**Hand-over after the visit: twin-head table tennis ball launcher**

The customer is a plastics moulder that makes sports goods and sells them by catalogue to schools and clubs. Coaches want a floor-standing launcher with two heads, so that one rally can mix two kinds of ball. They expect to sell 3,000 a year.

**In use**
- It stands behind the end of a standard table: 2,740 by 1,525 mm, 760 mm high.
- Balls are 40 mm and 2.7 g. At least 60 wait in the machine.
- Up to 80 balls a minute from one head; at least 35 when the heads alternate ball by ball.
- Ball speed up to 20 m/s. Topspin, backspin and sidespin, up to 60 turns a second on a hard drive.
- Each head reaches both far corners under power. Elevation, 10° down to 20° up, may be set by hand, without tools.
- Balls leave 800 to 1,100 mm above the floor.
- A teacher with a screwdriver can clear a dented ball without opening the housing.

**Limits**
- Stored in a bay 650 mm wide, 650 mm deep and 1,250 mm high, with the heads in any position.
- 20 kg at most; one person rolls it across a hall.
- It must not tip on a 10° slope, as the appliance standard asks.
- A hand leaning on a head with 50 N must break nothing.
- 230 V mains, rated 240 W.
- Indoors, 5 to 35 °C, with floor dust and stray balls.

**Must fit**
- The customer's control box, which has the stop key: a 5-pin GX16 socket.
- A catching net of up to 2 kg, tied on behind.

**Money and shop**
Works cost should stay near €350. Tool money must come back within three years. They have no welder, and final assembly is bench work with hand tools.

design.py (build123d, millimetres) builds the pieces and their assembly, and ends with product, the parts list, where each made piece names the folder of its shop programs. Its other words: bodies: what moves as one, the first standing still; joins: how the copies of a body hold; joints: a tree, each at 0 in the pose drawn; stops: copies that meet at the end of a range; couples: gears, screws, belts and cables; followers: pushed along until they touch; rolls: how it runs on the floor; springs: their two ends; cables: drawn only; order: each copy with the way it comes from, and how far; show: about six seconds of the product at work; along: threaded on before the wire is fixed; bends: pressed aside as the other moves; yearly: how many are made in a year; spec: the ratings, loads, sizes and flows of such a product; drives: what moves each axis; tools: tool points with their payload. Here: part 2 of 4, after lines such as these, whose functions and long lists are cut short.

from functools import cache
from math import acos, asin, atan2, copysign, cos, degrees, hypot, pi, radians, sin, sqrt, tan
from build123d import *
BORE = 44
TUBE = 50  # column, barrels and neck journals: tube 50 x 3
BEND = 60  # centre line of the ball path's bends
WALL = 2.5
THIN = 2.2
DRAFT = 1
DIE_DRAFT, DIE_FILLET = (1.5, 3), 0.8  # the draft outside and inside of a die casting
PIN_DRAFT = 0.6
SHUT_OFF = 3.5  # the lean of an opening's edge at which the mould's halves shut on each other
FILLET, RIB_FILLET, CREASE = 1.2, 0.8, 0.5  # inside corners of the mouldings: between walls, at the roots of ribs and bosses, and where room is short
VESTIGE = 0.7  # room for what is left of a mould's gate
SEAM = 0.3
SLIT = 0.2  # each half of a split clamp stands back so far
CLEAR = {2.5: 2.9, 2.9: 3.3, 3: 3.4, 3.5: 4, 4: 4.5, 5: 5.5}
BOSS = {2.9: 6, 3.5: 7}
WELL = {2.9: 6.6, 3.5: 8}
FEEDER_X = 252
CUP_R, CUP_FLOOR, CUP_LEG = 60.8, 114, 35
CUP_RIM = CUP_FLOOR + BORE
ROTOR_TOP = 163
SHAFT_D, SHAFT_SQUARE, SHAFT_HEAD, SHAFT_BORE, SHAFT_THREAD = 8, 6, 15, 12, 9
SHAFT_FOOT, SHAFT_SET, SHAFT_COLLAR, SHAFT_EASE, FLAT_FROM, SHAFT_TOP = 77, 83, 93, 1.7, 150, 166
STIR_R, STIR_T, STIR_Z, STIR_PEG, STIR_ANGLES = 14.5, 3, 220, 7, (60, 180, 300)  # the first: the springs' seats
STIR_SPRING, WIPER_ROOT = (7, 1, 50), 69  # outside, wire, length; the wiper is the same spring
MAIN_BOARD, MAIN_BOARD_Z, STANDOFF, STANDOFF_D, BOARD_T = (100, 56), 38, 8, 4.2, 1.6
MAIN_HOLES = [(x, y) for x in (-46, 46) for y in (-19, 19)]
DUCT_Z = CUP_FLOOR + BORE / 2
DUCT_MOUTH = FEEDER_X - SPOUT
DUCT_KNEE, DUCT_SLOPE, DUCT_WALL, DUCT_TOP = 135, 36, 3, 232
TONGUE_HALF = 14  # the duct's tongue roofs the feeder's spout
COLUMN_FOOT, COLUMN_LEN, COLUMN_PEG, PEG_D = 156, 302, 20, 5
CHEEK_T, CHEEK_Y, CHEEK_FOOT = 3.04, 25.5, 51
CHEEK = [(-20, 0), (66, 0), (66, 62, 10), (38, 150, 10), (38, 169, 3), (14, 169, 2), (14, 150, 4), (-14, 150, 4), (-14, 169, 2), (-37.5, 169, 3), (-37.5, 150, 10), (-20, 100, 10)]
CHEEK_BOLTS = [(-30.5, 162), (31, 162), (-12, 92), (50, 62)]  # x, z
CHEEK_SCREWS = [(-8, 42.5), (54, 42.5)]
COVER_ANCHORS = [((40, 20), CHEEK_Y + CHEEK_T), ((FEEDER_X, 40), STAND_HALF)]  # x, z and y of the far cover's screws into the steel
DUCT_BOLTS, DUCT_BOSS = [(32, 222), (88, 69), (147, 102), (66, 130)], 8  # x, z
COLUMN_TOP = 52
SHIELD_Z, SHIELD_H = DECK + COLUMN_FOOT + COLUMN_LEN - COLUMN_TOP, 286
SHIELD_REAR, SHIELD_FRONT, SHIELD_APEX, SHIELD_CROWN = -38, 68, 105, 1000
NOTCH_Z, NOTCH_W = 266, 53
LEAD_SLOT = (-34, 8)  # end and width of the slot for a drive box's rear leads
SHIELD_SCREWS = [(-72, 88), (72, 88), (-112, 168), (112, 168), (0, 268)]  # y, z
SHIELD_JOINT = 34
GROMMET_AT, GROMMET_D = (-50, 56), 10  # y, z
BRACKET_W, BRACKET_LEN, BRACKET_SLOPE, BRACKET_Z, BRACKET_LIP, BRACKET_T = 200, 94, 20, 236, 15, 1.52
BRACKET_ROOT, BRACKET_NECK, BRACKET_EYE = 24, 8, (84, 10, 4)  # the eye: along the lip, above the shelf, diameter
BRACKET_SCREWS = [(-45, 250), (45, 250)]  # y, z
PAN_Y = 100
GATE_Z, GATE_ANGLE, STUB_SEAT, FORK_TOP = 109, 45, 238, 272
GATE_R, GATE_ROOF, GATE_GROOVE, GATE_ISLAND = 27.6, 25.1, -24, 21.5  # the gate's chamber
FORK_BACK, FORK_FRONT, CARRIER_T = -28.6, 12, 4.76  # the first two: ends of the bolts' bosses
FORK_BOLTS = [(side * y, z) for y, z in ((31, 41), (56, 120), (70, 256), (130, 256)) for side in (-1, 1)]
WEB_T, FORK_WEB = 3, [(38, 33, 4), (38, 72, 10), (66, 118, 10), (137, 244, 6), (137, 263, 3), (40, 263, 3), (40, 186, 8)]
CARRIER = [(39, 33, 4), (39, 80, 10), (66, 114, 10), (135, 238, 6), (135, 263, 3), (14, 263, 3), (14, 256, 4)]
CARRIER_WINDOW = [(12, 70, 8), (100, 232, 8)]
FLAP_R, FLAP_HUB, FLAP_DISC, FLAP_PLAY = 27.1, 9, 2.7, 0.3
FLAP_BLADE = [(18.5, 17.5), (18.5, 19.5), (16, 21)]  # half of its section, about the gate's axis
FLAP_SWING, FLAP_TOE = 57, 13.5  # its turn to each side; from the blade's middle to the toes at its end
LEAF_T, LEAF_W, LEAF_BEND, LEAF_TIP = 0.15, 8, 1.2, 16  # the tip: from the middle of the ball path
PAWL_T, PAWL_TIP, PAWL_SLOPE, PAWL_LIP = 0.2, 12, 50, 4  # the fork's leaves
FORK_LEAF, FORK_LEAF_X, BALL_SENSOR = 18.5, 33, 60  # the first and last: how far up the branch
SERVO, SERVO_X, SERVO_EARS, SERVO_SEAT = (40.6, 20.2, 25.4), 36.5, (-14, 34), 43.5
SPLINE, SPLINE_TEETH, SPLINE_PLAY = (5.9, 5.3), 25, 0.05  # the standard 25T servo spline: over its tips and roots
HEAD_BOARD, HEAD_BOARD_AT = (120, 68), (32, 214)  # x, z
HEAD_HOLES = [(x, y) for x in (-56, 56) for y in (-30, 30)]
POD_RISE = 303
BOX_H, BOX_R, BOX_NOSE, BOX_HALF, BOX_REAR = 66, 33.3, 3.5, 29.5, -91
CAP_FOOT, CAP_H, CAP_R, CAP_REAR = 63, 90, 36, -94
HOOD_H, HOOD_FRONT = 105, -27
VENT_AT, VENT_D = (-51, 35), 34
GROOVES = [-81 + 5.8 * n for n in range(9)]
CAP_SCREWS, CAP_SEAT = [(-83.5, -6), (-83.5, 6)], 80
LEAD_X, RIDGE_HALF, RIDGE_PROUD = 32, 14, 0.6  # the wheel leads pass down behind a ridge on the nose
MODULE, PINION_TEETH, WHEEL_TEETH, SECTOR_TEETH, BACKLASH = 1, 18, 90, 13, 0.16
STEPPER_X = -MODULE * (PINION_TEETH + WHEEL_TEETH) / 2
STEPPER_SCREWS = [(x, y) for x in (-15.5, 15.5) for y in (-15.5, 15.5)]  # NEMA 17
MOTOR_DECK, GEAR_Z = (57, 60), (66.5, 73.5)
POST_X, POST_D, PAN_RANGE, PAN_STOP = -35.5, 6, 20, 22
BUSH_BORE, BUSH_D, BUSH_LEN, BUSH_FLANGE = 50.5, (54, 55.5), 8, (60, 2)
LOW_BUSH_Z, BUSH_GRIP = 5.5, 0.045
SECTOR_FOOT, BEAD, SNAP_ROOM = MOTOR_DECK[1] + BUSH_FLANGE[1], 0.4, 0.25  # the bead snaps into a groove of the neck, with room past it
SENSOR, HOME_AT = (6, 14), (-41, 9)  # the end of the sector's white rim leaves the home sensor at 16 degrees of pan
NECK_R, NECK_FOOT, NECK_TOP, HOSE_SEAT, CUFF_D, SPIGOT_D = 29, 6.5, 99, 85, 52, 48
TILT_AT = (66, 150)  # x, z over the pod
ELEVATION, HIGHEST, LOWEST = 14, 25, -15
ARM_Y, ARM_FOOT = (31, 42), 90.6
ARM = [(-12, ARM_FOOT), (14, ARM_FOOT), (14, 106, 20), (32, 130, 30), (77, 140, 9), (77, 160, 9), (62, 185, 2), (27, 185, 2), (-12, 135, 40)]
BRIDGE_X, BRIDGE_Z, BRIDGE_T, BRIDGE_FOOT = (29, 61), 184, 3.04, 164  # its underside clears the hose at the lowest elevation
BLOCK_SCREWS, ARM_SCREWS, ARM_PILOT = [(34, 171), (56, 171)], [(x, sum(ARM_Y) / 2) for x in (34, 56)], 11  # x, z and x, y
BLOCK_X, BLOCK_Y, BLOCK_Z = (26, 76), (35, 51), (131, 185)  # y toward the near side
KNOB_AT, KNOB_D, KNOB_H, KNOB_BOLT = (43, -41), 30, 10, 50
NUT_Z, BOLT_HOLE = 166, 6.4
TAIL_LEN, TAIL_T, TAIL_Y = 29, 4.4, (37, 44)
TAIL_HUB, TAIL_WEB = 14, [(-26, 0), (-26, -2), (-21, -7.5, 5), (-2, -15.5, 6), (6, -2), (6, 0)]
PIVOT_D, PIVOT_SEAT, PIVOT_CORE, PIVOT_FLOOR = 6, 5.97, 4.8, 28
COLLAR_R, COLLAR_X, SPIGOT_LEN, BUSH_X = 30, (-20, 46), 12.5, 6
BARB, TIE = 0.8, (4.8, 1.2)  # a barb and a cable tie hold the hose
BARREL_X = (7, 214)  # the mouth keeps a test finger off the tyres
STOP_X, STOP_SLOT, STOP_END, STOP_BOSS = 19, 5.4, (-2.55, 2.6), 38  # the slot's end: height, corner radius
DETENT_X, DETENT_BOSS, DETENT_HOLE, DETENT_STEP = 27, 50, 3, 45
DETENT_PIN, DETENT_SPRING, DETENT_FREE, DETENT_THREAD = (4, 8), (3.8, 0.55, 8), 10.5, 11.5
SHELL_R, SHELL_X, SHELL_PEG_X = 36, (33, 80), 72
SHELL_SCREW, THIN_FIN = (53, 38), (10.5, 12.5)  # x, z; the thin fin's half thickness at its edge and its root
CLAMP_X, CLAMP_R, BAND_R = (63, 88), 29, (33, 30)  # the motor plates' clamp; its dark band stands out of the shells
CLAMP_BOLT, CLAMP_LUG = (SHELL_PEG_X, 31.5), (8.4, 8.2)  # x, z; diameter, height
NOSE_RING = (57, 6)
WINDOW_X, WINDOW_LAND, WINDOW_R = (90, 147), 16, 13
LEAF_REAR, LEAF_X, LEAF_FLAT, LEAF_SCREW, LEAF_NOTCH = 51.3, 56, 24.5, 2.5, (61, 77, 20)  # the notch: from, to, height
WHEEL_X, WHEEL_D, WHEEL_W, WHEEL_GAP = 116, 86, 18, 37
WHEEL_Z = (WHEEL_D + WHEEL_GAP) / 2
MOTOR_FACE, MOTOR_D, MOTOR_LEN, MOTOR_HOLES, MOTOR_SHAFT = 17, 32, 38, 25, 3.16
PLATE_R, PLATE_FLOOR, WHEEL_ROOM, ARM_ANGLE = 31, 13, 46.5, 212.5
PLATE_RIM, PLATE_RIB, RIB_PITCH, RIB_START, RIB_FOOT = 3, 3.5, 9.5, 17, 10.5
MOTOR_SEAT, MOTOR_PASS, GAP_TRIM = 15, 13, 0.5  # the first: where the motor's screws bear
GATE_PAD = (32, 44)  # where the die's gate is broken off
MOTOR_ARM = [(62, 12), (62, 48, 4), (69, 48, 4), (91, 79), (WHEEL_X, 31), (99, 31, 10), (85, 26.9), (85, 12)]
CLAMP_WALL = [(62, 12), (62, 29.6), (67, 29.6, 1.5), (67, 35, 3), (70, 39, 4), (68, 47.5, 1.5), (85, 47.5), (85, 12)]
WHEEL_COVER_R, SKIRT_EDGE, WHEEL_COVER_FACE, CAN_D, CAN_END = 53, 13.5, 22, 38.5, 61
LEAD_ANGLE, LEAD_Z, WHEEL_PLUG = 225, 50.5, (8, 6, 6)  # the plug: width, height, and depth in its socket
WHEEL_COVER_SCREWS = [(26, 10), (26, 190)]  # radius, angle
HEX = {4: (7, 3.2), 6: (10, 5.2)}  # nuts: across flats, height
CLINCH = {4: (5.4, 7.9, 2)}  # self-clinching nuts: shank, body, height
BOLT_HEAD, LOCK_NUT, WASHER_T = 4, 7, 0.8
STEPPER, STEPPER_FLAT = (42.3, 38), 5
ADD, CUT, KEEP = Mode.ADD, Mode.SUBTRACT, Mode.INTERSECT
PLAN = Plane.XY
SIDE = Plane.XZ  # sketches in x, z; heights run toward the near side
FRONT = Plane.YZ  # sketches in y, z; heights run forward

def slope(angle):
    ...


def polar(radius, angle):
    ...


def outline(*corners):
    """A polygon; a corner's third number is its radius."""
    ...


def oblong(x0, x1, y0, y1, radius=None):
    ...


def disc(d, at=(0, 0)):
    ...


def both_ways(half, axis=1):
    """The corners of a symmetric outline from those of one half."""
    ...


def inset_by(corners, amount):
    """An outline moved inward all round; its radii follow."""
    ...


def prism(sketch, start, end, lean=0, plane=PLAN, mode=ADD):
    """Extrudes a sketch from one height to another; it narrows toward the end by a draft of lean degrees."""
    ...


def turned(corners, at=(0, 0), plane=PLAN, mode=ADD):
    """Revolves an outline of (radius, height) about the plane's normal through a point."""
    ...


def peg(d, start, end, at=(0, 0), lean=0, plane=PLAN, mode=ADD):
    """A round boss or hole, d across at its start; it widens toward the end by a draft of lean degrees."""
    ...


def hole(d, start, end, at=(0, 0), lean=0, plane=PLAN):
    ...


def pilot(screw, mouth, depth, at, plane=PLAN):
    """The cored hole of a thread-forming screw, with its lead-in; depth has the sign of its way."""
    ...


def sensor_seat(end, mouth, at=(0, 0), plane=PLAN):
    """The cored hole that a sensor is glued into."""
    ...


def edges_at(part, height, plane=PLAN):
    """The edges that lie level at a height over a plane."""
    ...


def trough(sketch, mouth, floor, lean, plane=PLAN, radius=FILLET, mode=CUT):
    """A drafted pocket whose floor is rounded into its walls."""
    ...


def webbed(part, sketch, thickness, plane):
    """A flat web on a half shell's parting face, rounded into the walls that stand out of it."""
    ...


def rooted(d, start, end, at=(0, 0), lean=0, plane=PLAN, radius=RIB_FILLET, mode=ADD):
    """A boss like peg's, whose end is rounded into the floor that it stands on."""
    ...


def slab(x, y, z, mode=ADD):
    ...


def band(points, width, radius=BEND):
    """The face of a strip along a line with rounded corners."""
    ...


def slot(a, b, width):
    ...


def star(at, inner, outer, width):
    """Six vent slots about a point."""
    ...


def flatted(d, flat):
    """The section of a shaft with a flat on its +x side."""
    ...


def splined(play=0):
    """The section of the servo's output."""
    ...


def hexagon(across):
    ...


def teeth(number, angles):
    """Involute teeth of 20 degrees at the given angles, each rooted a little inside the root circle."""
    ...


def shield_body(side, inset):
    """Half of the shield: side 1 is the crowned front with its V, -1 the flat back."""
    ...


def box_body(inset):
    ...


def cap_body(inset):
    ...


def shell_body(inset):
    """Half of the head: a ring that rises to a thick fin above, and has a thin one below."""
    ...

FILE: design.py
def stirring_planes():
    return [FRONT.rotated((0, 0, angle)) for angle in STIR_ANGLES]


def make_stirrer():
    """A slim post, whose springs sweep over the throat's edge; it works alike in all four ways that it fits the shaft."""
    floor, top, r, end = ROTOR_TOP + STIR_T, STIR_Z + 5, STIR_R - 1, STIR_R + STIR_PEG
    shoulder, pin = STIR_SPRING[0] / 2, STIR_SPRING[0] / 2 - STIR_SPRING[1] - 0.03
    with BuildPart() as stirrer:
        for height in (ROTOR_TOP, top):
            peg(2 * r, STIR_Z, height, lean=-DRAFT)
        for plane in stirring_planes():
            turned([(0, r - 2), (shoulder, r - 2), (shoulder, STIR_R), (pin, STIR_R), (pin, end - 1), (pin - 0.6, end), (0, end)], (0, STIR_Z), plane)
        trough(disc(2 * (r - THIN)), top, floor, DRAFT)
        half = SHAFT_SQUARE / 2 + 0.05
        slab((-half, half), (-half, half), (ROTOR_TOP, floor), CUT)
    return stirrer.part


def coil(outer, wire, length):
    with BuildPart() as spring:
        turned([(outer / 2 - wire, 0), (outer / 2, 0), (outer / 2, length), (outer / 2 - wire, length)])
    return spring.part


def make_stirring_spring():
    return coil(*STIR_SPRING)


def make_rotor_shaft():
    r, head = SHAFT_D / 2, SHAFT_HEAD / 2
    with BuildPart() as shaft:
        turned([(0, SHAFT_FOOT), (head - 0.5, SHAFT_FOOT), (head, SHAFT_FOOT + 0.5), (head, SHAFT_COLLAR - SHAFT_EASE), (head - SHAFT_EASE, SHAFT_COLLAR), (r, SHAFT_COLLAR), (r, SHAFT_TOP - 0.5), (r - 0.5, SHAFT_TOP), (0, SHAFT_TOP)])
        turned([(0, SHAFT_FOOT), (3.3, SHAFT_FOOT), (3, SHAFT_FOOT + 0.3), (3, SHAFT_FOOT + SHAFT_BORE), (2.9, SHAFT_FOOT + SHAFT_BORE), (2.9, SHAFT_FOOT + SHAFT_BORE + 1), (0, SHAFT_FOOT + SHAFT_BORE + 2.7)], mode=CUT)
        thread_end = SHAFT_TOP - SHAFT_THREAD
        turned([(0, SHAFT_TOP), (2, SHAFT_TOP), (2, thread_end), (1.65, thread_end), (1.65, thread_end - 3), (0, thread_end - 4)], mode=CUT)
        for angle in range(0, 360, 90):
            prism(oblong(SHAFT_SQUARE / 2, r + 1, -r, r), FLAT_FROM, SHAFT_TOP, plane=PLAN.rotated((0, 0, angle)), mode=CUT)
        hole(4, 0, head, (0, SHAFT_SET), plane=FRONT)
    return shaft.part


def circuit_board(size, holes):
    with BuildPart() as board:
        prism(oblong(-size[0] / 2, size[0] / 2, -size[1] / 2, size[1] / 2), 0, BOARD_T)
        for at in holes:
            hole(3.2, 0, BOARD_T, at)
    return board.part


def make_main_board():
    return circuit_board(MAIN_BOARD, MAIN_HOLES)


# ---------------------------------------------------------------- Duct and column


def duct_run(d):
    """A round way from the feeder's spout, down and round the elbow, to the column's foot."""
    with BuildPart() as run:
        with BuildLine(SIDE) as path:
            FilletPolyline((DUCT_MOUTH, DUCT_Z), (DUCT_KNEE, DUCT_Z), (0, DUCT_Z - DUCT_KNEE * slope(DUCT_SLOPE)), (0, COLUMN_FOOT + 1), radius=BEND)
        sweep(FRONT.offset(DUCT_MOUTH) * disc(d, (0, DUCT_Z)), path.line)
    return run.part


def make_near_duct():
    web = [(-36, 168, 2), (-36, 152, 5), (-19, 86, 5), (40, 55, 5), (58, 55, 5), (92, 63, 5), (154, 97, 3), (154, 138), (70, 138, 8), (39, 168, 8), (39, 229, 3), (10, 229), (10, 168)]
    r = TUBE / 2
    with BuildPart() as duct:
        add(duct_run(BORE + 2 * DUCT_WALL))
        turned([(0, COLUMN_FOOT - 4), (r - 1, COLUMN_FOOT - 4), (r + DUCT_WALL, COLUMN_FOOT), (r + DUCT_WALL, DUCT_TOP - 0.3), (r - 1, DUCT_TOP), (0, DUCT_TOP)])
        slab((-50, 200), (0, 50), (0, 300), CUT)
        webbed(duct, outline(*web), DUCT_WALL, SIDE)
        prism(oblong(DUCT_MOUTH - 10, FEEDER_X - CUP_R, CUP_RIM + 0.3, CUP_RIM + 0.3 + DUCT_WALL), 0, TONGUE_HALF, PIN_DRAFT, SIDE)
        for bolts, end in ((CHEEK_BOLTS, CHEEK_Y), (DUCT_BOLTS, DUCT_BOSS)):
            for at in bolts:
                rooted(9, end, DUCT_WALL, at, PIN_DRAFT, SIDE)
                hole(CLEAR[4], end, 0, at, PIN_DRAFT, SIDE)
        add(duct_run(BORE), mode=CUT)
        turned([(0, DUCT_MOUTH), (BORE / 2 + 1.2, DUCT_MOUTH), (BORE / 2 - 0.2, DUCT_MOUTH - 4), (0, DUCT_MOUTH - 4)], (0, DUCT_Z), FRONT, CUT)
        turned([(0, COLUMN_FOOT), (r, COLUMN_FOOT), (r, DUCT_TOP - 1), (r + 0.6, DUCT_TOP), (0, DUCT_TOP)], mode=CUT)
        peg(PEG_D - 0.1, BORE / 2 + 0.5, r + 1, (0, COLUMN_FOOT + COLUMN_PEG), plane=SIDE)
        slab((-50, 60), (-SLIT, 0), (COLUMN_FOOT - 8, DUCT_TOP), CUT)
    return duct.part


def make_far_duct():
    with BuildPart() as duct:
        mirror(make_near_duct(), about=Plane.XZ)
    return duct.part


def cheek(bolt_hole, bolts):
    """A cheek as it stands on the far side."""
    middle = CHEEK_Y + CHEEK_T / 2
    with BuildPart() as plate:
        prism(band([(CHEEK_FOOT, CHEEK_T / 2), (middle, CHEEK_T / 2), (middle, 200)], CHEEK_T, 1.5 * CHEEK_T), -50, 80, plane=FRONT)
        prism(outline(*CHEEK), 0, -60, plane=SIDE, mode=KEEP)
        for at in bolts:
            hole(bolt_hole, 0, -60, at, plane=SIDE)
        for at in CHEEK_SCREWS:
            hole(CLEAR[5], 0, CHEEK_T, at)
    return plate.part


def make_far_cheek():
    return cheek(CLINCH[4][0], [*CHEEK_BOLTS, COVER_ANCHORS[0][0]])


def make_near_cheek():
    with BuildPart() as plate:
        mirror(cheek(CLEAR[4], CHEEK_BOLTS), about=Plane.XZ)
    return plate.part


def make_column():
    with BuildPart() as column:
        peg(TUBE, 0, COLUMN_LEN)
        hole(BORE, 0, COLUMN_LEN)
        hole(PEG_D, -TUBE, TUBE, (0, COLUMN_PEG), plane=SIDE)
        hole(PEG_D, -TUBE, TUBE, (0, COLUMN_LEN - COLUMN_PEG), plane=FRONT)
    return column.part


# ---------------------------------------------------------------- Shield and fork
# The flap's blade shuts one branch, and is a ramp of 33 degrees into the other. To change over, the feeder pushes the last ball past the branch's
# leaf until the sensor sees it, and backs off 37 mm; the next ball sinks below the gate's axis, and the blade swings through the gap above it.
# The leaf is a pawl: the branch's 0.22 N of balls stand on its square lip and load it end-on, 8 mm clear of the blade.


def branch(side):
    """The middle of one branch of the fork, from the gate's axis, in y and z."""
    return [(0, GATE_Z), (side * PAN_Y, GATE_Z + PAN_Y / slope(GATE_ANGLE))]


def up_branch(side, distance):
    """A plane on the slanting run of a branch: x up the branch, z forward."""
    (y0, z0), (y1, z1) = branch(side)
    along = Vector(0, y1 - y0, z1 - z0).normalized()
    return Plane(Vector(0, y0, z0) + along * distance, along, (1, 0, 0))


def fork_plan(wall):
    width = BORE + 0.5 + 2 * wall
    with BuildSketch() as plan:
        add(oblong(-width / 2, width / 2, COLUMN_TOP + WALL - wall, GATE_Z))
        for side in (-1, 1):
            add(band([*branch(side), (side * PAN_Y, STUB_SEAT - WALL + wall)], width))
    return plan.sketch


def fork_half(side, boss_end, chamber_end, chamber_lean):
    r, roof = TUBE / 2, BORE / 2
    with BuildPart() as fork:
        peg(TUBE + 6, 8, COLUMN_TOP + WALL)
        for y in (-PAN_Y, PAN_Y):
            peg(TUBE + 6.4, STUB_SEAT - WALL, FORK_TOP, (0, y))
        slab(sorted((0, -side * 50)), (-150, 150), (0, 300), CUT)
        prism(fork_plan(WALL), 0, side * (roof + WALL), PIN_DRAFT, FRONT)
        peg(2 * (GATE_R + WALL), 0, chamber_end + side * WALL, (0, GATE_Z), -chamber_lean, FRONT)
        webbed(fork, outline(*both_ways(FORK_WEB, 0)), side * WEB_T, FRONT)
        for at in FORK_BOLTS:
            rooted(8.6, boss_end, side * WEB_T, at, PIN_DRAFT, FRONT)
            hole(CLEAR[4], boss_end, 0, at, PIN_DRAFT, FRONT)
        trough(fork_plan(0), 0, side * roof, PIN_DRAFT, FRONT)
        hole(2 * GATE_R, 0, chamber_end, (0, GATE_Z), -chamber_lean, FRONT)
        turned([(0, 8), (r + 0.6, 8), (r, 9), (r, COLUMN_TOP), (roof - 0.5, COLUMN_TOP), (roof - 0.5, COLUMN_TOP + 3), (0, COLUMN_TOP + 3)], mode=CUT)
        peg(PEG_D - 0.1, side * (roof + 0.5), side * (r + 1), (0, COLUMN_TOP - COLUMN_PEG), plane=FRONT)
        for y in (-PAN_Y, PAN_Y):
            hole(TUBE, STUB_SEAT, FORK_TOP, (0, y), PIN_DRAFT)
            hole(BORE - 1, STUB_SEAT - 3, STUB_SEAT, (0, y))
            slab(sorted((side * (roof + 1), side * (r + 1))), (y - 2.9, y + 2.9), (STUB_SEAT - 1, STUB_SEAT + 2.5))
        for heights in ((0, COLUMN_TOP + 4), (STUB_SEAT - 6, FORK_TOP)):
            slab(sorted((0, side * SLIT)), (-150, 150), heights, CUT)
    return fork.part


def make_rear_fork():
    """The toes of the flap's blade run in a groove round an island of the floor."""
    floor = -BORE / 2
    with BuildPart() as fork:
        add(fork_half(-1, FORK_BACK, GATE_GROOVE, 2))
        peg(2 * GATE_ISLAND, GATE_GROOVE, floor, (0, GATE_Z), -DRAFT, FRONT)
        hole(2 * (GATE_ISLAND - WALL), floor - WALL, GATE_GROOVE - WALL, (0, GATE_Z), DRAFT, FRONT)
    return fork.part


def leaf_window(side):
    with BuildPart() as window:
        prism(oblong(7.5, 32, -LEAF_W / 2 - 1, LEAF_W / 2 + 1, 1), BORE / 2 - 1, FORK_LEAF_X, -SHUT_OFF, up_branch(side, FORK_LEAF))
    return window.part


def make_front_fork():
    roof = BORE / 2
    board_x, board_z = HEAD_BOARD_AT
    posts = [((y, board_z + z), board_x, roof + WALL if z < 0 else WEB_T) for y, z in HEAD_HOLES]
    posts += [((0, GATE_Z - z), SERVO_SEAT, (GATE_ROOF if abs(z) < GATE_R else roof) + WALL) for z in SERVO_EARS]
    with BuildPart() as fork:
        add(fork_half(1, FORK_FRONT, GATE_ROOF, PIN_DRAFT))
        rooted(FLAP_HUB + 2 * WALL, SERVO_X - 1, GATE_ROOF + WALL, (0, GATE_Z), PIN_DRAFT, FRONT)
        hole(FLAP_HUB + 0.3, GATE_ROOF, SERVO_X, (0, GATE_Z), -PIN_DRAFT, FRONT)
        for at, top, root in posts:
            rooted(BOSS[2.9], top, root, at, PIN_DRAFT, FRONT)
            pilot(2.9, top, -min(top - root + 1.3, 20), at, FRONT)
        for side in (-1, 1):
            leaf, sensor = up_branch(side, FORK_LEAF), up_branch(side, BALL_SENSOR)
            peg(BOSS[2.9] + 0.5, FORK_LEAF_X, GATE_ROOF + 1, lean=PIN_DRAFT, plane=leaf)
            pilot(2.9, FORK_LEAF_X, -7, (0, 0), leaf)
            add(leaf_window(side), mode=CUT)
            rooted(SENSOR[0] + 4, roof + 10, roof + WALL, lean=PIN_DRAFT, plane=sensor)
            sensor_seat(roof - 0.1, roof + 10, plane=sensor)
    return fork.part


def make_flap():
    """A disc on a hub, with its blade straight above the axis; a flat on the rim behind the blade takes the mould's gate."""
    front, end = GATE_ROOF - FLAP_PLAY, SERVO_X - 0.5
    with BuildPart() as flap:
        peg(2 * FLAP_R, front - FLAP_DISC, front, lean=-DRAFT, plane=FRONT)
        prism(oblong(-FLAP_R, FLAP_R, FLAP_R - VESTIGE, GATE_R), front - FLAP_DISC, front, -DRAFT, FRONT, CUT)
        prism(outline(*both_ways(FLAP_BLADE, 0)), front - FLAP_DISC, GATE_GROOVE + FLAP_PLAY, PIN_DRAFT, FRONT)
        prism(oblong(-FLAP_TOE, FLAP_TOE, 0, FLAP_R), GATE_GROOVE, 2 * FLAP_PLAY - BORE / 2, DRAFT, FRONT, CUT)
        peg(FLAP_HUB, front, end, lean=-PIN_DRAFT, plane=FRONT)
        prism(splined(SPLINE_PLAY), SERVO_X - 5, end, -PIN_DRAFT, FRONT, CUT)
        hole(4.2, front - FLAP_DISC, SERVO_X - 5, lean=PIN_DRAFT, plane=FRONT)
    return flap.part


def leaf_line():
    """The middle of the barrel's leaf along the ball's way; its seat is at height 0."""
    depth = LEAF_FLAT - LEAF_TIP
    return [(-4.5, LEAF_T / 2), (5.5, LEAF_T / 2), (21, -depth), (25, 2 - depth)]


def pawl_line():
    """The same of the fork's leaf."""
    depth, (run, rise) = FORK_LEAF_X - PAWL_TIP, polar(PAWL_LIP, 90 - PAWL_SLOPE)
    tip = 5.5 + (depth + PAWL_T / 2) / slope(PAWL_SLOPE)
    return [(-4.5, PAWL_T / 2), (5.5, PAWL_T / 2), (tip, -depth), (tip + run, rise - depth)]


def ball_leaf(line, t, screw):
    with BuildPart() as leaf:
        prism(band(line, t, LEAF_BEND + t / 2), -LEAF_W / 2, LEAF_W / 2, plane=SIDE)
        hole(CLEAR[screw], -1, 1)
    return leaf.part


def make_fork_leaf():
    return ball_leaf(pawl_line(), PAWL_T, 2.9)


def carrier_outline():
    with BuildSketch() as plate:
        add(outline(*both_ways(CARRIER, 0)))
        add(outline(*both_ways(CARRIER_WINDOW, 0)), mode=CUT)
    return plate.sketch


def make_carrier():
    with BuildPart() as carrier:
        prism(carrier_outline(), FORK_BACK - CARRIER_T, FORK_BACK, plane=FRONT)
        for at in (*FORK_BOLTS, *BRACKET_SCREWS):
            hole(4, FORK_BACK - CARRIER_T, FORK_BACK, at, plane=FRONT)
    return carrier.part


def make_head_board():
    return circuit_board(HEAD_BOARD, HEAD_HOLES)


@cache
def shield_notches():
    with BuildPart() as notches:
        for y in (-PAN_Y, PAN_Y):
            prism(oblong(y - NOTCH_W / 2, y + NOTCH_W / 2, NOTCH_Z, 330, 2), -1, 90, -DRAFT, FRONT)
    return notches.part


def make_shield_front():
    with BuildPart() as shell:
        add(shield_body(1, 0))
        with BuildPart(mode=CUT):
            add(shield_body(1, WALL))
            for at in SHIELD_SCREWS:
                peg(BOSS[3.5], SHIELD_JOINT, 80, at, PIN_DRAFT, FRONT, CUT)
        for y, z in SHIELD_SCREWS:
            skin = SHIELD_FRONT - (y**2 + (z - SHIELD_APEX) ** 2) / (2 * SHIELD_CROWN)
            pilot(3.5, SHIELD_JOINT, min(skin - WALL - SHIELD_JOINT, 30), (y, z), FRONT)
        add(shield_notches(), mode=CUT)
        hole(TUBE + 2 * SEAM, -1, 4)
    return shell.part


def rear_openings():
    """For the column, and for the stubs with their leads."""
    end, half = LEAD_SLOT[0], LEAD_SLOT[1] / 2
    mouth = half + (-20 - end) * slope(SHUT_OFF)
    with BuildPart() as openings:
        peg(TUBE + 2 * SEAM, -3, 4)
        for y in (-PAN_Y, PAN_Y):
            peg(NOTCH_W, FORK_TOP - 4, SHIELD_H + 5, (0, y))
            prism(outline((end, y - half, 2), (-20, y - mouth), (-20, y + mouth), (end, y + half, 2)), FORK_TOP + 1, SHIELD_H + 5)
    return openings.part


def make_shield_rear():
    inside = SHIELD_REAR + WALL
    with BuildPart() as shell:
        add(shield_body(-1, 0))
        add(shield_body(-1, WALL), mode=CUT)
        for at in SHIELD_SCREWS:
            peg(WELL[3.5] + 3.2, SHIELD_JOINT, inside - 1, at, PIN_DRAFT, FRONT)
            hole(WELL[3.5] - 0.4, SHIELD_JOINT - WALL, SHIELD_REAR, at, PIN_DRAFT, FRONT)
            hole(CLEAR[3.5], SHIELD_JOINT - WALL, SHIELD_JOINT, at, plane=FRONT)
        for at in BRACKET_SCREWS:
            peg(9.5, FORK_BACK - CARRIER_T, inside, at, DRAFT, FRONT)
            hole(CLEAR[4], SHIELD_REAR, FORK_BACK, at, plane=FRONT)
        hole(GROMMET_D, SHIELD_REAR, inside, GROMMET_AT, plane=FRONT)
        add(rear_openings(), mode=CUT)
    return shell.part


def shelf():
    """The underside of the net bracket's sloping shelf: x runs down it, to the rear."""
    run, rise = polar(1, BRACKET_SLOPE)
    return Plane((SHIELD_REAR, 0, BRACKET_Z), (-run, 0, -rise), (-rise, 0, run))


def bracket_corner():
    """Where the middles of the root and the shelf meet, in x and z."""
    return SHIELD_REAR - BRACKET_T / 2, BRACKET_Z + BRACKET_T / 2 * slope(45 - BRACKET_SLOPE / 2)


def make_net_bracket():
    t, half = BRACKET_T, BRACKET_W / 2
    corner = bracket_corner()
    tip = shelf().from_local_coords((20, 0, t / 2))
    across = Plane(shelf().origin, shelf().y_dir, shelf().x_dir)
    with BuildPart() as bracket:
        prism(band([(corner[0], BRACKET_Z + BRACKET_ROOT), corner, (tip.X, tip.Z)], t, 1.5 * t), 4 * t - half, half - 4 * t, plane=SIDE)
        prism(band([(t / 2 - half, BRACKET_LIP), (t / 2 - half, t / 2), (half - t / 2, t / 2), (half - t / 2, BRACKET_LIP)], t, 1.5 * t), BRACKET_NECK, BRACKET_LEN, plane=across)
        eye = shelf().from_local_coords((BRACKET_EYE[0], 0, BRACKET_EYE[1]))
        hole(BRACKET_EYE[2], -half, half, (eye.X, eye.Z), plane=SIDE)
        for at in BRACKET_SCREWS:
            hole(CLEAR[4], SHIELD_REAR - t, SHIELD_REAR, at, plane=FRONT)
    return bracket.part


# ---------------------------------------------------------------- Drive box and pan


def bush_seats(start, end):
    """The outline of a bore from the plain bush's shoulder to the flanged bush's face; seats and bushes share their draft."""
    low, high, taper = BUSH_D[0] / 2, BUSH_D[1] / 2, BUSH_LEN * slope(DRAFT)
    return [(low, start), (low + taper, start + BUSH_LEN), (high - taper, end - BUSH_LEN), (high - 0.01, end - 0.5), (high + 0.4, end)]


def make_stub():
    foot, (under, top) = STUB_SEAT - POD_RISE, MOTOR_DECK
    r, lean = TUBE / 2, slope(PIN_DRAFT)
    with BuildPart() as stub:
        turned([(0, foot), (r, foot), (r + (THIN - foot) * lean, THIN), (29.3, THIN), (29.3 + (top - THIN) * lean, top), (0, top)])
        prism(outline((-87.5, -24, 4), (0, -24), (0, 24), (-87.5, 24, 4)), under, top)
        peg(POST_D, top, GEAR_Z[1], (POST_X, 0), -PIN_DRAFT)
        turned([(0, foot), (23.4, foot), (21.7, foot + 3), (22.4, LOW_BUSH_Z), *bush_seats(LOW_BUSH_Z, top), (0, top)], mode=CUT)
        slab((-r - 1, r + 1), (-3, 3), (foot, foot + 2.8), CUT)
        hole(2.2, GEAR_Z[1] - 2, under, (POST_X, 0), PIN_DRAFT)
        hole(22.2, under, top, (STEPPER_X, 0))
        for x, y in STEPPER_SCREWS:
            hole(CLEAR[3], under, top, (STEPPER_X + x, y))
        for at in CAP_SCREWS:
            peg(BOSS[3.5] + 0.5, CAP_SEAT, top, at, PIN_DRAFT)
            hole(CLEAR[3.5], CAP_SEAT, under, at, PIN_DRAFT)
    return stub.part


def make_plain_bush():
    r, outer = BUSH_BORE / 2, BUSH_D[0] / 2 + BUSH_GRIP
    with BuildPart() as bush:
        turned([(r, 0), (outer - 0.4, 0), (outer + 0.8 * slope(DRAFT), 0.8), (outer + BUSH_LEN * slope(DRAFT), BUSH_LEN), (r + 0.5, BUSH_LEN), (r, BUSH_LEN - 0.8)])
    return bush.part


def make_flanged_bush():
    """The flange stands on z = 0."""
    r, outer, (flange, t) = BUSH_BORE / 2, BUSH_D[1] / 2 + BUSH_GRIP, BUSH_FLANGE
    with BuildPart() as bush:
        turned([(r, -BUSH_LEN), (outer - 0.5, -BUSH_LEN), (outer - (BUSH_LEN - 0.8) * slope(DRAFT), 0.8 - BUSH_LEN), (outer, 0), (flange / 2, 0), (flange / 2, t), (r + 0.6, t), (r, -0.5)])
    return bush.part


@cache
def vent_tool(side):
    """The dish and the star of slots in one side of a drive box."""
    skin = BOX_HALF - (BOX_H - VENT_AT[1]) * slope(DRAFT)
    with BuildPart() as tool:
        turned([(0, side * (skin - 0.8)), (VENT_D / 2 - 2, side * (skin - 0.8)), (VENT_D / 2, side * (skin + 0.4)), (VENT_D / 2 + 2, side * 80), (0, side * 80)], VENT_AT, SIDE)
        prism(star(VENT_AT, 5, 14, 2), side * (skin - THIN - 0.4), side * skin, plane=SIDE)
    return tool.part


def make_drive_box():
    ledge = MOTOR_DECK[0]
    with BuildPart() as box:
        add(box_body(0))
        with BuildPart(mode=CUT) as room:
            add(box_body(THIN))
            prism(oblong(-100, -75.6, -14.2, 14.2, 4), 0, ledge, PIN_DRAFT, mode=CUT)
            fillet(room.edges(Select.NEW), RIB_FILLET)
        trough(oblong(-100, -77.8, -12, 12, 2), 0, ledge - WALL, PIN_DRAFT, radius=RIB_FILLET)
        for at in CAP_SCREWS:
            hole(CLEAR[3.5], ledge - WALL, ledge, at)
        for opening in (disc(TUBE + 2), oblong(-36, 0, -4, 4, 2), oblong(0, LEAD_X + 1.6, -4, 4, 1)):
            prism(opening, -1, THIN + 1, mode=CUT)
        for side in (-1, 1):
            add(vent_tool(side), mode=CUT)
    return box.part


def make_box_cap():
    keeper = GEAR_Z[1] + 0.6
    with BuildPart() as cap:
        add(cap_body(0))
        with BuildPart(mode=CUT):
            add(cap_body(THIN))
            for at in CAP_SCREWS:
                peg(BOSS[3.5] - 0.5, CAP_SEAT, HOOD_H, at, PIN_DRAFT, mode=CUT)
            peg(SENSOR[0] + 3.6, keeper, HOOD_H, HOME_AT, PIN_DRAFT, mode=CUT)
        for at in CAP_SCREWS:
            pilot(3.5, CAP_SEAT, 19.5, at)
        sensor_seat(keeper + SENSOR[1] + 0.5, keeper, HOME_AT)
        hole(4.6, HOOD_H - THIN, keeper, HOME_AT, PIN_DRAFT)
        prism(Pos(*HOME_AT) * oblong(-7, 0, -1.6, 1.6), keeper, keeper + 20, PIN_DRAFT, mode=CUT)
        for opening in (disc(2 * NECK_R + 1.2), oblong(0, LEAD_X + 2, -4.5, 4.5, 1.5)):
            prism(opening, CAP_H - THIN - 1, CAP_H + 1, mode=CUT)
        for side in (-1, 1):
            for x in GROOVES:
                prism(oblong(x - 0.7, x + 0.7, side * (CAP_R - 0.9), side * 40), CAP_FOOT + 5, HOOD_H, -DRAFT, mode=CUT)
    return cap.part


def make_pinion():
    """It is pressed down to the end of the shaft's flat."""
    (low, high), seat = GEAR_Z, MOTOR_DECK[0] + STEPPER_FLAT
    with BuildPart() as pinion:
        prism(teeth(PINION_TEETH, [(n + 0.5) * 360 / PINION_TEETH for n in range(PINION_TEETH)]), low, high)
        peg(MODULE * (PINION_TEETH - 2.5), low, high)
        peg(9, high, high + 5, lean=-DRAFT)
        turned([(4.6, low), (6, low), (5.9, high - 4), (4.7, high - 4)], mode=CUT)
        peg(9.2, low, seat, lean=-DRAFT)
        prism(flatted(4.92, 1.98), low, high + 5, mode=CUT)
        prism(flatted(4.92, 1.98), low, seat, -PIN_DRAFT, mode=CUT)
    return pinion.part


def sector_keyway():
    with BuildPart() as keyway:
        slab((-3.05, 3.05), (-NECK_R - 1, NECK_R + 1), (GEAR_Z[1] - 3, GEAR_Z[1]))
    return keyway.part


def make_sector():
    low, high = GEAR_Z
    foot, root, grip = SECTOR_FOOT, MODULE * (WHEEL_TEETH / 2 - 1.25), TUBE / 2 + 0.02
    window = PAN_STOP + degrees(asin(POST_D / 2 / -POST_X))
    fan = lambda angle: outline((0, 0), polar(70, 180 - angle), (-70, 0), polar(70, 180 + angle))
    with BuildSketch() as web:
        Circle(root)
        add(fan(window + 5), mode=KEEP)
        add(oblong(-50, 0, -20.2, 20.2), mode=KEEP)
    with BuildSketch() as opening:
        Circle(root - 4)
        add(fan(window), mode=KEEP)
        Circle(NECK_R - 2, mode=CUT)
    with BuildPart() as sector:
        prism(web.sketch, high, low, PIN_DRAFT)
        prism(opening.sketch, low, high, PIN_DRAFT, mode=CUT)
        prism(teeth(WHEEL_TEETH, [180 + (n - SECTOR_TEETH // 2) * 360 / WHEEL_TEETH for n in range(SECTOR_TEETH)]), low, high)
        peg(2 * NECK_R - 0.5, high, foot, lean=-PIN_DRAFT)
        turned([(0, foot), (grip - BEAD, foot), (grip - BEAD, foot + 1), (grip, foot + 2), (grip, high - 4), (grip + 0.3, high - 3.7), (grip + 0.4, high), (0, high)], mode=CUT)
        add(sector_keyway(), mode=CUT)
    return sector.part


# ---------------------------------------------------------------- Neck and tilt


def neck_bore():
    foot, cuff = NECK_FOOT, CUFF_D / 2
    with BuildPart() as bore:
        turned([(0, -40), (23, -40), (23, foot), (22.4, foot + 2), (21.6, HOSE_SEAT), (cuff, HOSE_SEAT), (cuff + 0.15, NECK_TOP - 1), (cuff + 0.7, NECK_TOP), (cuff + 0.7, 230), (0, 230)])
    return bore.part

def neck_blank():
    """The neck as it is moulded; the seat of the arm's pin is cored small, and a slide leaves the bridge's seat flat."""
    r, foot, shoulder, (inner, outer) = TUBE / 2, NECK_FOOT, GEAR_Z[1], ARM_Y
    with BuildPart() as neck:
        turned([(0, foot), (r - 0.6, foot), (r, foot + 1), (r, shoulder), (r + 1, shoulder), (NECK_R, shoulder + 0.3), (NECK_R, shoulder + 2.4), (r, shoulder + 2.8, FILLET), (r, HOSE_SEAT - 4, FILLET), (NECK_R, HOSE_SEAT - 1.5), (NECK_R, NECK_TOP - 0.3), (NECK_R - 2, NECK_TOP), (0, NECK_TOP)])
        prism(oblong(-3, 3, shoulder - 2.8, shoulder + 0.5), 1 - NECK_R, NECK_R - 1, plane=SIDE)
        prism(oblong(ARM[0][0], ARM[1][0], ARM_FOOT, NECK_TOP), -inner, -20, plane=SIDE)
        prism(outline(*ARM), -inner, -outer, DRAFT, SIDE)
        with BuildPart(mode=CUT) as pockets:
            prism(inset_by(ARM, WALL), -outer, -inner - 3, DRAFT, SIDE)
            for rib in (slot((2, 100), TILT_AT, WALL), slot((2, 100), (ARM_SCREWS[0][0], 175), WALL), slot((-10, 132), (34, 130), WALL), slot((ARM_SCREWS[1][0], 175), (44, 132), WALL)):
                prism(rib, -inner, -outer, PIN_DRAFT, SIDE, CUT)
            peg(PIVOT_D + 6, -inner, -outer, TILT_AT, -PIN_DRAFT, SIDE, CUT)
            for x, _ in ARM_SCREWS:
                prism(slot((x, BRIDGE_Z), (x, BRIDGE_Z - ARM_PILOT + 0.5), BOSS[3.5]), -inner, -outer, PIN_DRAFT, SIDE, CUT)
            prism(oblong(0, 80, BRIDGE_Z - 3, BRIDGE_Z), -inner, -outer, PIN_DRAFT, SIDE, CUT)
            fillet(edges_at(pockets, -inner - 3, SIDE), RIB_FILLET)
        slab((0, 80), (0, 50), (BRIDGE_Z, BRIDGE_Z + 5), CUT)
        for at in ARM_SCREWS:
            pilot(3.5, BRIDGE_Z, -ARM_PILOT, at)
        prism(oblong(ARM[0][0] + 3, ARM[1][0] - 3, ARM_FOOT + 2.7, NECK_TOP - 2.4), -inner - 4, -NECK_R, DRAFT, SIDE, CUT)
        hole(PIVOT_CORE, -inner, -outer, TILT_AT, PIN_DRAFT, SIDE)
        turned([(r + 1, SECTOR_FOOT - SNAP_ROOM), (r - BEAD, SECTOR_FOOT - SNAP_ROOM), (r - BEAD, SECTOR_FOOT + 1.1), (r, SECTOR_FOOT + 2.1), (r + 1, SECTOR_FOOT + 2.1)], mode=CUT)
        add(neck_bore(), mode=CUT)
    return neck.part


def make_neck():
    with BuildPart() as neck:
        add(neck_blank())
        hole(PIVOT_SEAT, -ARM_Y[0], -ARM_Y[1], TILT_AT, plane=SIDE)
    return neck.part


def make_bridge():
    """The steel angle that carries the tilt block from the neck's arm, over the hose."""
    leg, top = BRIDGE_T / 2 - BLOCK_Y[0], BRIDGE_Z + BRIDGE_T / 2
    with BuildPart() as bridge:
        prism(band([(leg, BRIDGE_FOOT), (leg, top), (ARM_Y[1], top)], BRIDGE_T, 1.5 * BRIDGE_T), *BRIDGE_X, plane=FRONT)
        for at in BLOCK_SCREWS:
            hole(CLEAR[3.5], BLOCK_Y[0] - BRIDGE_T, BLOCK_Y[0], at, plane=SIDE)
        for at in ARM_SCREWS:
            hole(CLEAR[3.5], BRIDGE_Z, BRIDGE_Z + BRIDGE_T, at)
    return bridge.part


def tail_end(elevation, face):
    """A corner of the collar's tail at an elevation, in x and z over the pod; face 1 is its top."""
    along, up = polar(1, elevation)
    return TILT_AT[0] - TAIL_LEN * along - face * TAIL_T / 2 * up, TILT_AT[1] - TAIL_LEN * up + face * TAIL_T / 2 * along


@cache
def block_body(inset):
    (x0, x1), (y0, y1), (z0, z1) = BLOCK_X, BLOCK_Y, BLOCK_Z
    start = y0 - (1 if inset else 0)
    with BuildPart() as body:
        prism(outline((x0 + inset, -start), (x0 + inset + 0.4, inset - y1, 13 - inset), (x1 - inset - 0.4, inset - y1, 6 - inset), (x1 - inset, -start)), z0 - 1, z1 + 1)
        prism(outline((x0 - 2 + inset, z0 + inset), (x1 + 5, z0 + inset), (x1 + 5, z1 - inset), (x0 - 2 + inset, z1 - inset, 10 - inset)), start, y1 + 1, DRAFT, SIDE, KEEP)
    return body.part


def screw_way():
    """The tilt screw's hole; above the nut it is drawn out to keep the wall even."""
    x, y = KNOB_AT
    with BuildPart() as way:
        peg(BOLT_HOLE, NUT_Z - 3, BLOCK_Z[1] + 30, KNOB_AT, PIN_DRAFT)
        prism(slot((x, y - 0.5), (x, y - 2.6), BOLT_HOLE - 0.6), NUT_Z + LOCK_NUT + 2.3, BLOCK_Z[1] + 30, -PIN_DRAFT)
    return way.part


def block_pockets():
    """The rooms between the tilt block's walls, the nut's cage, and the screws' bosses with their ribs."""
    x, nut_top, (x0, x1), (z0, z1) = KNOB_AT[0], NUT_Z + LOCK_NUT, BLOCK_X, BLOCK_Z
    with BuildSketch() as plan:
        add(oblong(x0 + THIN + 0.1, x1 - THIN - 0.1, z0 + THIN + 0.1, z1 - THIN - 0.1))
        add([oblong(x - 7.3, x + 7.3, NUT_Z - 2.3, nut_top + 2.4), oblong(x - 4.9, x + 4.9, nut_top, z1)], mode=CUT)
        for at, z in BLOCK_SCREWS:
            add([disc(BOSS[3.5], (at, z)), oblong(at - 1.1, at + 1.1, z, z1), oblong(x0, x1, z - 1.1, z + 1.1)], mode=CUT)
        offset(amount=-FILLET)
        offset(amount=FILLET)
    return plan.sketch


def make_tilt_block():
    x, (open_side, face) = KNOB_AT[0], BLOCK_Y
    floor = face - THIN
    (low_x, low), (high_x, high) = tail_end(HIGHEST, -1), tail_end(LOWEST, 1)
    stops = [oblong(low_x - 1.2, low_x + 1.2, BLOCK_Z[0], low), oblong(high_x - 1.6, high_x + 0.6, high, NUT_Z - 1)]
    with BuildPart() as block:
        add(block_body(0))
        with BuildPart(mode=CUT):
            for pocket in block_pockets().faces():
                trough(pocket, open_side, floor, DRAFT, SIDE, RIB_FILLET, ADD)
            add(block_body(THIN), mode=KEEP)
            for stop in stops:
                prism(stop, face, open_side, PIN_DRAFT, SIDE, CUT)
            rooted(PIVOT_D + 5, TAIL_Y[1] + 0.4, floor, TILT_AT, DRAFT, SIDE, mode=CUT)
        trough(oblong(x - 5.12, x + 5.12, NUT_Z - 0.17, NUT_Z + LOCK_NUT + 0.17), open_side, floor, PIN_DRAFT, SIDE, RIB_FILLET)
        for at in BLOCK_SCREWS:
            pilot(3.5, open_side, 12, at, SIDE)
        hole(PIVOT_D + 0.15, TAIL_Y[1], face - 1.6, TILT_AT, plane=SIDE)
        add(screw_way(), mode=CUT)
    return block.part


def make_knob():
    """The bolt's head ends at z = 0."""
    top = WALL
    with BuildSketch() as rim:
        Circle(KNOB_D / 2)
        with PolarLocations(KNOB_D / 2 + 2.2, 12, 15):
            Circle(3, mode=CUT)
    with BuildSketch() as socket:
        add(hexagon(HEX[6][0] + 0.06))
        with PolarLocations(HEX[6][0] / sqrt(3) - 0.5, 6):
            Circle(RIB_FILLET)
    with BuildPart() as knob:
        prism(rim.sketch, top - KNOB_H, top, DRAFT)
        trough(disc(KNOB_D - 6), top - KNOB_H, 0, DRAFT)
        rooted(15, -6, 0, lean=DRAFT, radius=FILLET)
        prism(socket.sketch, 0, -6, -PIN_DRAFT, mode=CUT)
    return knob.part


@cache
def collar_bore():
    r, (rear, front), seats = BORE / 2, COLLAR_X, bush_seats(BUSH_X, COLLAR_X[1])
    with BuildPart() as bore:
        turned([(0, rear - 50), (r + 0.8, rear - 50), (r + 0.8, rear), (r - 0.1, rear + 2), (r - 0.4, BUSH_X), *seats, (seats[-1][0], front + 50), (0, front + 50)], plane=FRONT)
    return bore.part


def collar_tail():
    """The lever that the tilt screw bears on, with its web and the hub of the near pivot."""
    inner, outer = TAIL_Y
    with BuildPart() as tail:
        prism(oblong(-TAIL_LEN, TAIL_HUB, 1.1 - outer, -1.1 - inner), 0, -TAIL_LEN, PIN_DRAFT)
        prism(outline(*TAIL_WEB), inner, outer, plane=SIDE, mode=KEEP)
        prism(oblong(-TAIL_LEN, 0, -TAIL_T / 2, TAIL_T / 2), inner, outer, plane=SIDE)
        peg(TAIL_HUB, BORE / 2 - 2, outer, plane=SIDE)
    return tail.part


def collar_blank():
    """The collar as it is moulded, with cored holes that lead the drill."""
    rear, front = COLLAR_X
    r, far = SPIGOT_D / 2, ARM_Y[0] - 0.4
    with BuildPart() as collar:
        turned([(0, rear), (r - 0.4, rear), (r + BARB, rear + 3.5), (r + BARB, rear + 4), (r, rear + 4.2), (r, rear + SPIGOT_LEN), (r + 1.3, rear + SPIGOT_LEN + 0.2), (r + 1.3, BUSH_X - 4), (COLLAR_R, BUSH_X - 1.5), (COLLAR_R, front), (0, front)], plane=FRONT)
        peg(PIVOT_D + 6, -far, 0, plane=SIDE)
        add(collar_tail())
        peg(10, STOP_BOSS, 0, (STOP_X, 0), DRAFT)
        peg(9.6, -DETENT_BOSS, 0, (DETENT_X, 0), DRAFT)
        add(collar_bore(), mode=CUT)
        hole(PIVOT_D + 0.15, -far, -r + 0.5, plane=SIDE)
        hole(PIVOT_CORE, r + 0.5, TAIL_Y[1], lean=PIN_DRAFT, plane=SIDE)
        hole(3, 0, STOP_BOSS, (STOP_X, 0), PIN_DRAFT)
        hole(3, 0, -DETENT_BOSS, (DETENT_X, 0), PIN_DRAFT)
    return collar.part


def make_collar():
    with BuildPart() as collar:
        add(collar_blank())
        reamed, drilled = PIVOT_SEAT / 2, 2.9
        turned([(0, PIVOT_FLOOR - drilled * slope(31)), (drilled, PIVOT_FLOOR), (drilled, PIVOT_FLOOR + 0.5), (reamed, PIVOT_FLOOR + 0.5), (reamed, TAIL_Y[1]), (0, TAIL_Y[1])], plane=SIDE, mode=CUT)
        hole(5, 0, STOP_BOSS, (STOP_X, 0))
        hole(4.2, 0, -DETENT_BOSS, (DETENT_X, 0))
        hole(5, DETENT_THREAD - DETENT_BOSS, -DETENT_BOSS, (DETENT_X, 0))
    return collar.part


def make_detent_pin():
    """Its nose stands on z = 0."""
    d, length = DETENT_PIN
    with BuildPart() as pin:
        turned([(0, 0), (0.5, 0), (d / 2, d / 2 - 0.5), (d / 2, length), (0, length)])
    return pin.part


def make_detent_spring():
    return coil(*DETENT_SPRING)


# ---------------------------------------------------------------- Head


def barrel_cuts():
    """What the mill takes across the barrel, in x and z: wheel windows, the roll stop's slot, the leaf's flat and notch."""
    (x0, x1), (n0, n1, floor), top = WINDOW_X, LEAF_NOTCH, TUBE / 2 + 8
    windows = [[(x0, side * top), (x0, side * WINDOW_LAND, WINDOW_R), (x1, side * WINDOW_LAND, WINDOW_R), (x1, side * top)] for side in (1, -1)]
    half, end, r = STOP_SLOT / 2, *STOP_END
    stop = [(STOP_X - half, top), (STOP_X - half, end, r), (STOP_X + half, end, r), (STOP_X + half, top)]
    leaf = [(LEAF_REAR, top), (LEAF_REAR, LEAF_FLAT), (n0, LEAF_FLAT), (n0, floor), (n1, floor), (n1, top)]
    return [*windows, stop, leaf]


def detent_angles():
    """The detent's holes, as turns about the barrel from straight down."""
    return range(-90, 91, DETENT_STEP)


def make_barrel():
    r, bore, (rear, front) = TUBE / 2, BORE / 2, BARREL_X
    with BuildPart() as barrel:
        turned([(bore + 1, rear), (r - 0.6, rear), (r, rear + 0.6), (r, front - 0.6), (r - 0.6, front), (bore + 1, front), (bore, front - 1), (bore, rear + 1)], plane=FRONT)
        for cut in barrel_cuts():
            prism(outline(*cut), -TUBE, TUBE, plane=SIDE, mode=CUT)
        for angle in detent_angles():
            hole(DETENT_HOLE, 0, -TUBE, (DETENT_X, 0), plane=PLAN.rotated((angle, 0, 0)))
        hole(PEG_D, -TUBE, TUBE, (SHELL_PEG_X, 0), plane=SIDE)
        hole(LEAF_SCREW, 0, TUBE, (LEAF_X, 0))
    return barrel.part


def make_barrel_leaf():
    return ball_leaf(leaf_line(), LEAF_T, LEAF_SCREW)


def make_nose_ring():
    r, (d, length) = TUBE / 2 + 0.06, NOSE_RING
    with BuildPart() as ring:
        turned([(r + 0.5, 0), (d / 2, 0), (d / 2 - 0.15, length, 1), (r, length), (r, 0.5)])
    return ring.part


def wheel_room():
    """What the wheel and the motor plate's arm take out of the shell's beak."""
    with BuildSketch() as plan:
        add(disc(2 * WHEEL_ROOM + 0.6, (WHEEL_X, WHEEL_Z)))
        add(oblong(SHELL_X[1] - 2.8, 110, 0, 60))
    with BuildPart() as room:
        prism(plan.sketch, WHEEL_COVER_FACE - WALL + 0.8, -1, -SHUT_OFF, SIDE)
    return room.part


def shell_openings():
    """For the collar behind, the barrel, and the motor plates' clamp with its band."""
    rear, front = SHELL_X
    with BuildPart() as openings:
        peg(2 * COLLAR_R + 1.2, rear - 1, rear + 4, plane=FRONT)
        peg(TUBE, COLLAR_X[1], CLAMP_X[0] - 1, plane=FRONT)
        peg(2 * CLAMP_R + 0.4, CLAMP_X[0] - 1, front + 0.2, plane=FRONT)
        peg(2 * BAND_R[0] + 0.6, front + 0.2, 110, plane=FRONT)
    return openings.part


def make_head_shell():
    """A cover only; the motor plate carries the wheel."""
    thrust, (x, z) = COLLAR_X[1] + BUSH_FLANGE[1] + 0.5, SHELL_SCREW
    with BuildPart() as shell:
        add(shell_body(0))
        with BuildPart(mode=CUT) as room:
            add(shell_body(THIN))
            prism(oblong(thrust, thrust + 1.6, -31, 31), -1, SHELL_R, -PIN_DRAFT, SIDE, CUT)
            fillet([e for e in room.edges(Select.NEW) if e.center().Y < -1], CREASE)
            peg(7, 0, SHELL_R, (SHELL_PEG_X, 0), PIN_DRAFT, SIDE, CUT)
            peg(BOSS[2.9], MOTOR_FACE, SHELL_R, SHELL_SCREW, PIN_DRAFT, SIDE, CUT)
        add(wheel_room(), mode=CUT)
        pilot(2.9, MOTOR_FACE, 9, SHELL_SCREW, SIDE)
        peg(WELL[2.9] + 2.6, -MOTOR_FACE, THIN_FIN[0], (x, -z), DRAFT, SIDE)
        hole(WELL[2.9] - 0.4, WALL - MOTOR_FACE, 20, (x, -z), PIN_DRAFT, SIDE)
        hole(CLEAR[2.9], -MOTOR_FACE, 0, (x, -z), plane=SIDE)
        add(shell_openings(), mode=CUT)
        peg(PEG_D - 0.3, CLAMP_R - 1.8, CLAMP_R + 1, (SHELL_PEG_X, 0), plane=SIDE)
        hole(2.6, CLAMP_R + 1, SHELL_R + 1, (SHELL_PEG_X, 0), PIN_DRAFT, SIDE)
    return shell.part


def on_wheel(x, y):
    """A place that is seen from the wheel's axis, in the head's x and z."""
    return WHEEL_X + x, WHEEL_Z + y


def motor_arm():
    with BuildSketch() as plan:
        add(outline(*MOTOR_ARM))
        add(disc(2 * PLATE_R, on_wheel(0, 0)))
    return plan.sketch


def behind_clamp():
    """What the drafted rear face takes off a motor plate."""
    with BuildPart() as room:
        prism(oblong(0, CLAMP_X[0], -60, 60), SLIT, 40, -DIE_DRAFT[0], SIDE)
    return room.part


def motor_plate_blank():
    """As it is cast: half of a clamp round the barrel, a curved wall behind the tyre, and a ribbed arm out to the motor."""
    (rear, front), (outside, inside), (x, z), (lug, lug_h) = CLAMP_X, DIE_DRAFT, CLAMP_BOLT, CLAMP_LUG
    band, top, axis = SHELL_X[1] + 0.5, WHEEL_COVER_FACE - WALL, on_wheel(0, 0)
    with BuildSketch() as plan:
        add(outline(*both_ways([(rear - 2, 40), (front - 7, 40), (front, 18)])))
        add(disc(2 * WHEEL_ROOM, (WHEEL_X, -WHEEL_Z)), mode=CUT)
    toward_clamp = Pos(*axis) * Rot(0, 0, ARM_ANGLE)
    ribs = [toward_clamp * slot((RIB_START, across), (WHEEL_ROOM + 1, across), PLATE_RIB) for across in (-RIB_PITCH, 0, RIB_PITCH)]
    with BuildSketch() as pocket:
        add(inset_by(MOTOR_ARM, PLATE_RIM))
        add(disc(2 * (PLATE_R - PLATE_RIM), axis))
        add(toward_clamp * slot((0, 0), (WHEEL_ROOM, 0), PLATE_RIB), mode=CUT)
        add(disc(MOTOR_D + 4, axis))
        add(oblong(0, front, 0, CLAMP_R - 2), mode=CUT)
        for screw in WHEEL_COVER_SCREWS:
            add(disc(7.5, on_wheel(*polar(*screw))), mode=CUT)
    with BuildPart() as plate:
        turned([(0, rear), (CLAMP_R, rear), (CLAMP_R, band), (BAND_R[0], band + 0.2), (BAND_R[1], front), (0, front)], plane=FRONT)
        prism(plan.sketch, SLIT, 40, outside, SIDE, KEEP)
        prism(slot((x, -z), (x, -TUBE / 2), lug), SLIT, lug_h, outside, SIDE)
        prism(outline(*CLAMP_WALL), PLATE_FLOOR, SLIT, outside, SIDE)
        turned([(0, 0), (WHEEL_ROOM + PLATE_FLOOR * slope(outside), 0), (WHEEL_ROOM, PLATE_FLOOR), (WHEEL_ROOM + 0.7, 40), (0, 40)], axis, SIDE, CUT)
        with BuildPart() as arm:
            prism(motor_arm(), PLATE_FLOOR, top, outside, SIDE)
            for rib in (*ribs, disc(7.5, on_wheel(*polar(*WHEEL_COVER_SCREWS[1])))):
                prism(rib, PLATE_FLOOR, RIB_FOOT, inside, SIDE)
            underside = arm.faces().filter_by_position(Axis.Y, -PLATE_FLOOR - 0.1, -PLATE_FLOOR + 0.1).sort_by(SortBy.AREA)[-1]
            fillet([edge for foot in underside.inner_wires() for edge in foot.edges()], DIE_FILLET)
        with BuildPart(mode=CUT) as hollow:
            prism(pocket.sketch, top, MOTOR_FACE, inside, SIDE)
            fillet(hollow.faces().sort_by(Axis.Y)[-1].edges(), DIE_FILLET)
        add(behind_clamp(), mode=CUT)
        prism(oblong(rear, rear + 2, *GATE_PAD), PLATE_FLOOR, top, outside, SIDE)
        hole(TUBE, rear - 1, front + 1, plane=FRONT)
        peg(PEG_D - 0.4, BORE / 2 + 0.5, TUBE / 2 + 1, (SHELL_PEG_X, 0), inside, SIDE)
        hole(PEG_D - 0.1, CLAMP_R - 2, CLAMP_R, (SHELL_PEG_X, 0), inside, SIDE)
        hole(CLEAR[4], MOTOR_FACE, SLIT, CLAMP_BOLT, 2, SIDE)
        hole(MOTOR_PASS, MOTOR_FACE, PLATE_FLOOR, axis, 2 * inside, SIDE)
        for side in (-1, 1):
            ends = [on_wheel(side * MOTOR_HOLES / 2, trim) for trim in (-GAP_TRIM, GAP_TRIM)]
            prism(slot(*ends, 6.2), MOTOR_SEAT, PLATE_FLOOR, -2 * inside, SIDE, CUT)
            prism(slot(*ends, CLEAR[3]), MOTOR_FACE, MOTOR_SEAT, -2 * inside, SIDE, CUT)
    return plate.part


def make_motor_plate():
    with BuildPart() as plate:
        add(motor_plate_blank())
        hole(4, SLIT, CLAMP_LUG[1], (CLAMP_BOLT[0], -CLAMP_BOLT[1]), plane=SIDE)
        for screw in WHEEL_COVER_SCREWS:
            hole(3, RIB_FOOT, WHEEL_COVER_FACE, on_wheel(*polar(*screw)), plane=SIDE)
    return plate.part


def covered_half():
    """The side of the wheel that lies away from the barrel, and in front of the shell's beak the way down to it."""
    with BuildPart() as half:
        prism(outline((-70, -3), (-16, -3), (-16, -44), (22, -44), (32, -39), (70, -39), (70, 70), (-70, 70)), SKIRT_EDGE, WHEEL_COVER_FACE + 1, SHUT_OFF)
    return half.part


def can_room():
    """The inside of the cover's can."""
    can = CAN_D / 2
    with BuildPart() as room:
        turned([(0, MOTOR_FACE), (can + 0.2, MOTOR_FACE), (can + 0.1, WHEEL_COVER_FACE + 2), (can - 2, WHEEL_COVER_FACE + 4), (can - 2.4, CAN_END - 2, 1), (0, CAN_END - 2)])
    return room.part


def lead_plane():
    """Its heights run out of the motor's socket; its y is the wheel's z."""
    return FRONT.rotated((0, 0, LEAD_ANGLE))


def plug_notch():
    """The way for the motor's plug through the cover's can."""
    can, (width, height, _) = CAN_D / 2, WHEEL_PLUG
    with BuildPart() as notch:
        prism(oblong(can - 3.2, can + 2, -width / 2 - 0.7, width / 2 + 0.7), LEAD_Z - height / 2 - 0.5, CAN_END, -SHUT_OFF, PLAN.rotated((0, 0, LEAD_ANGLE)))
    return notch.part
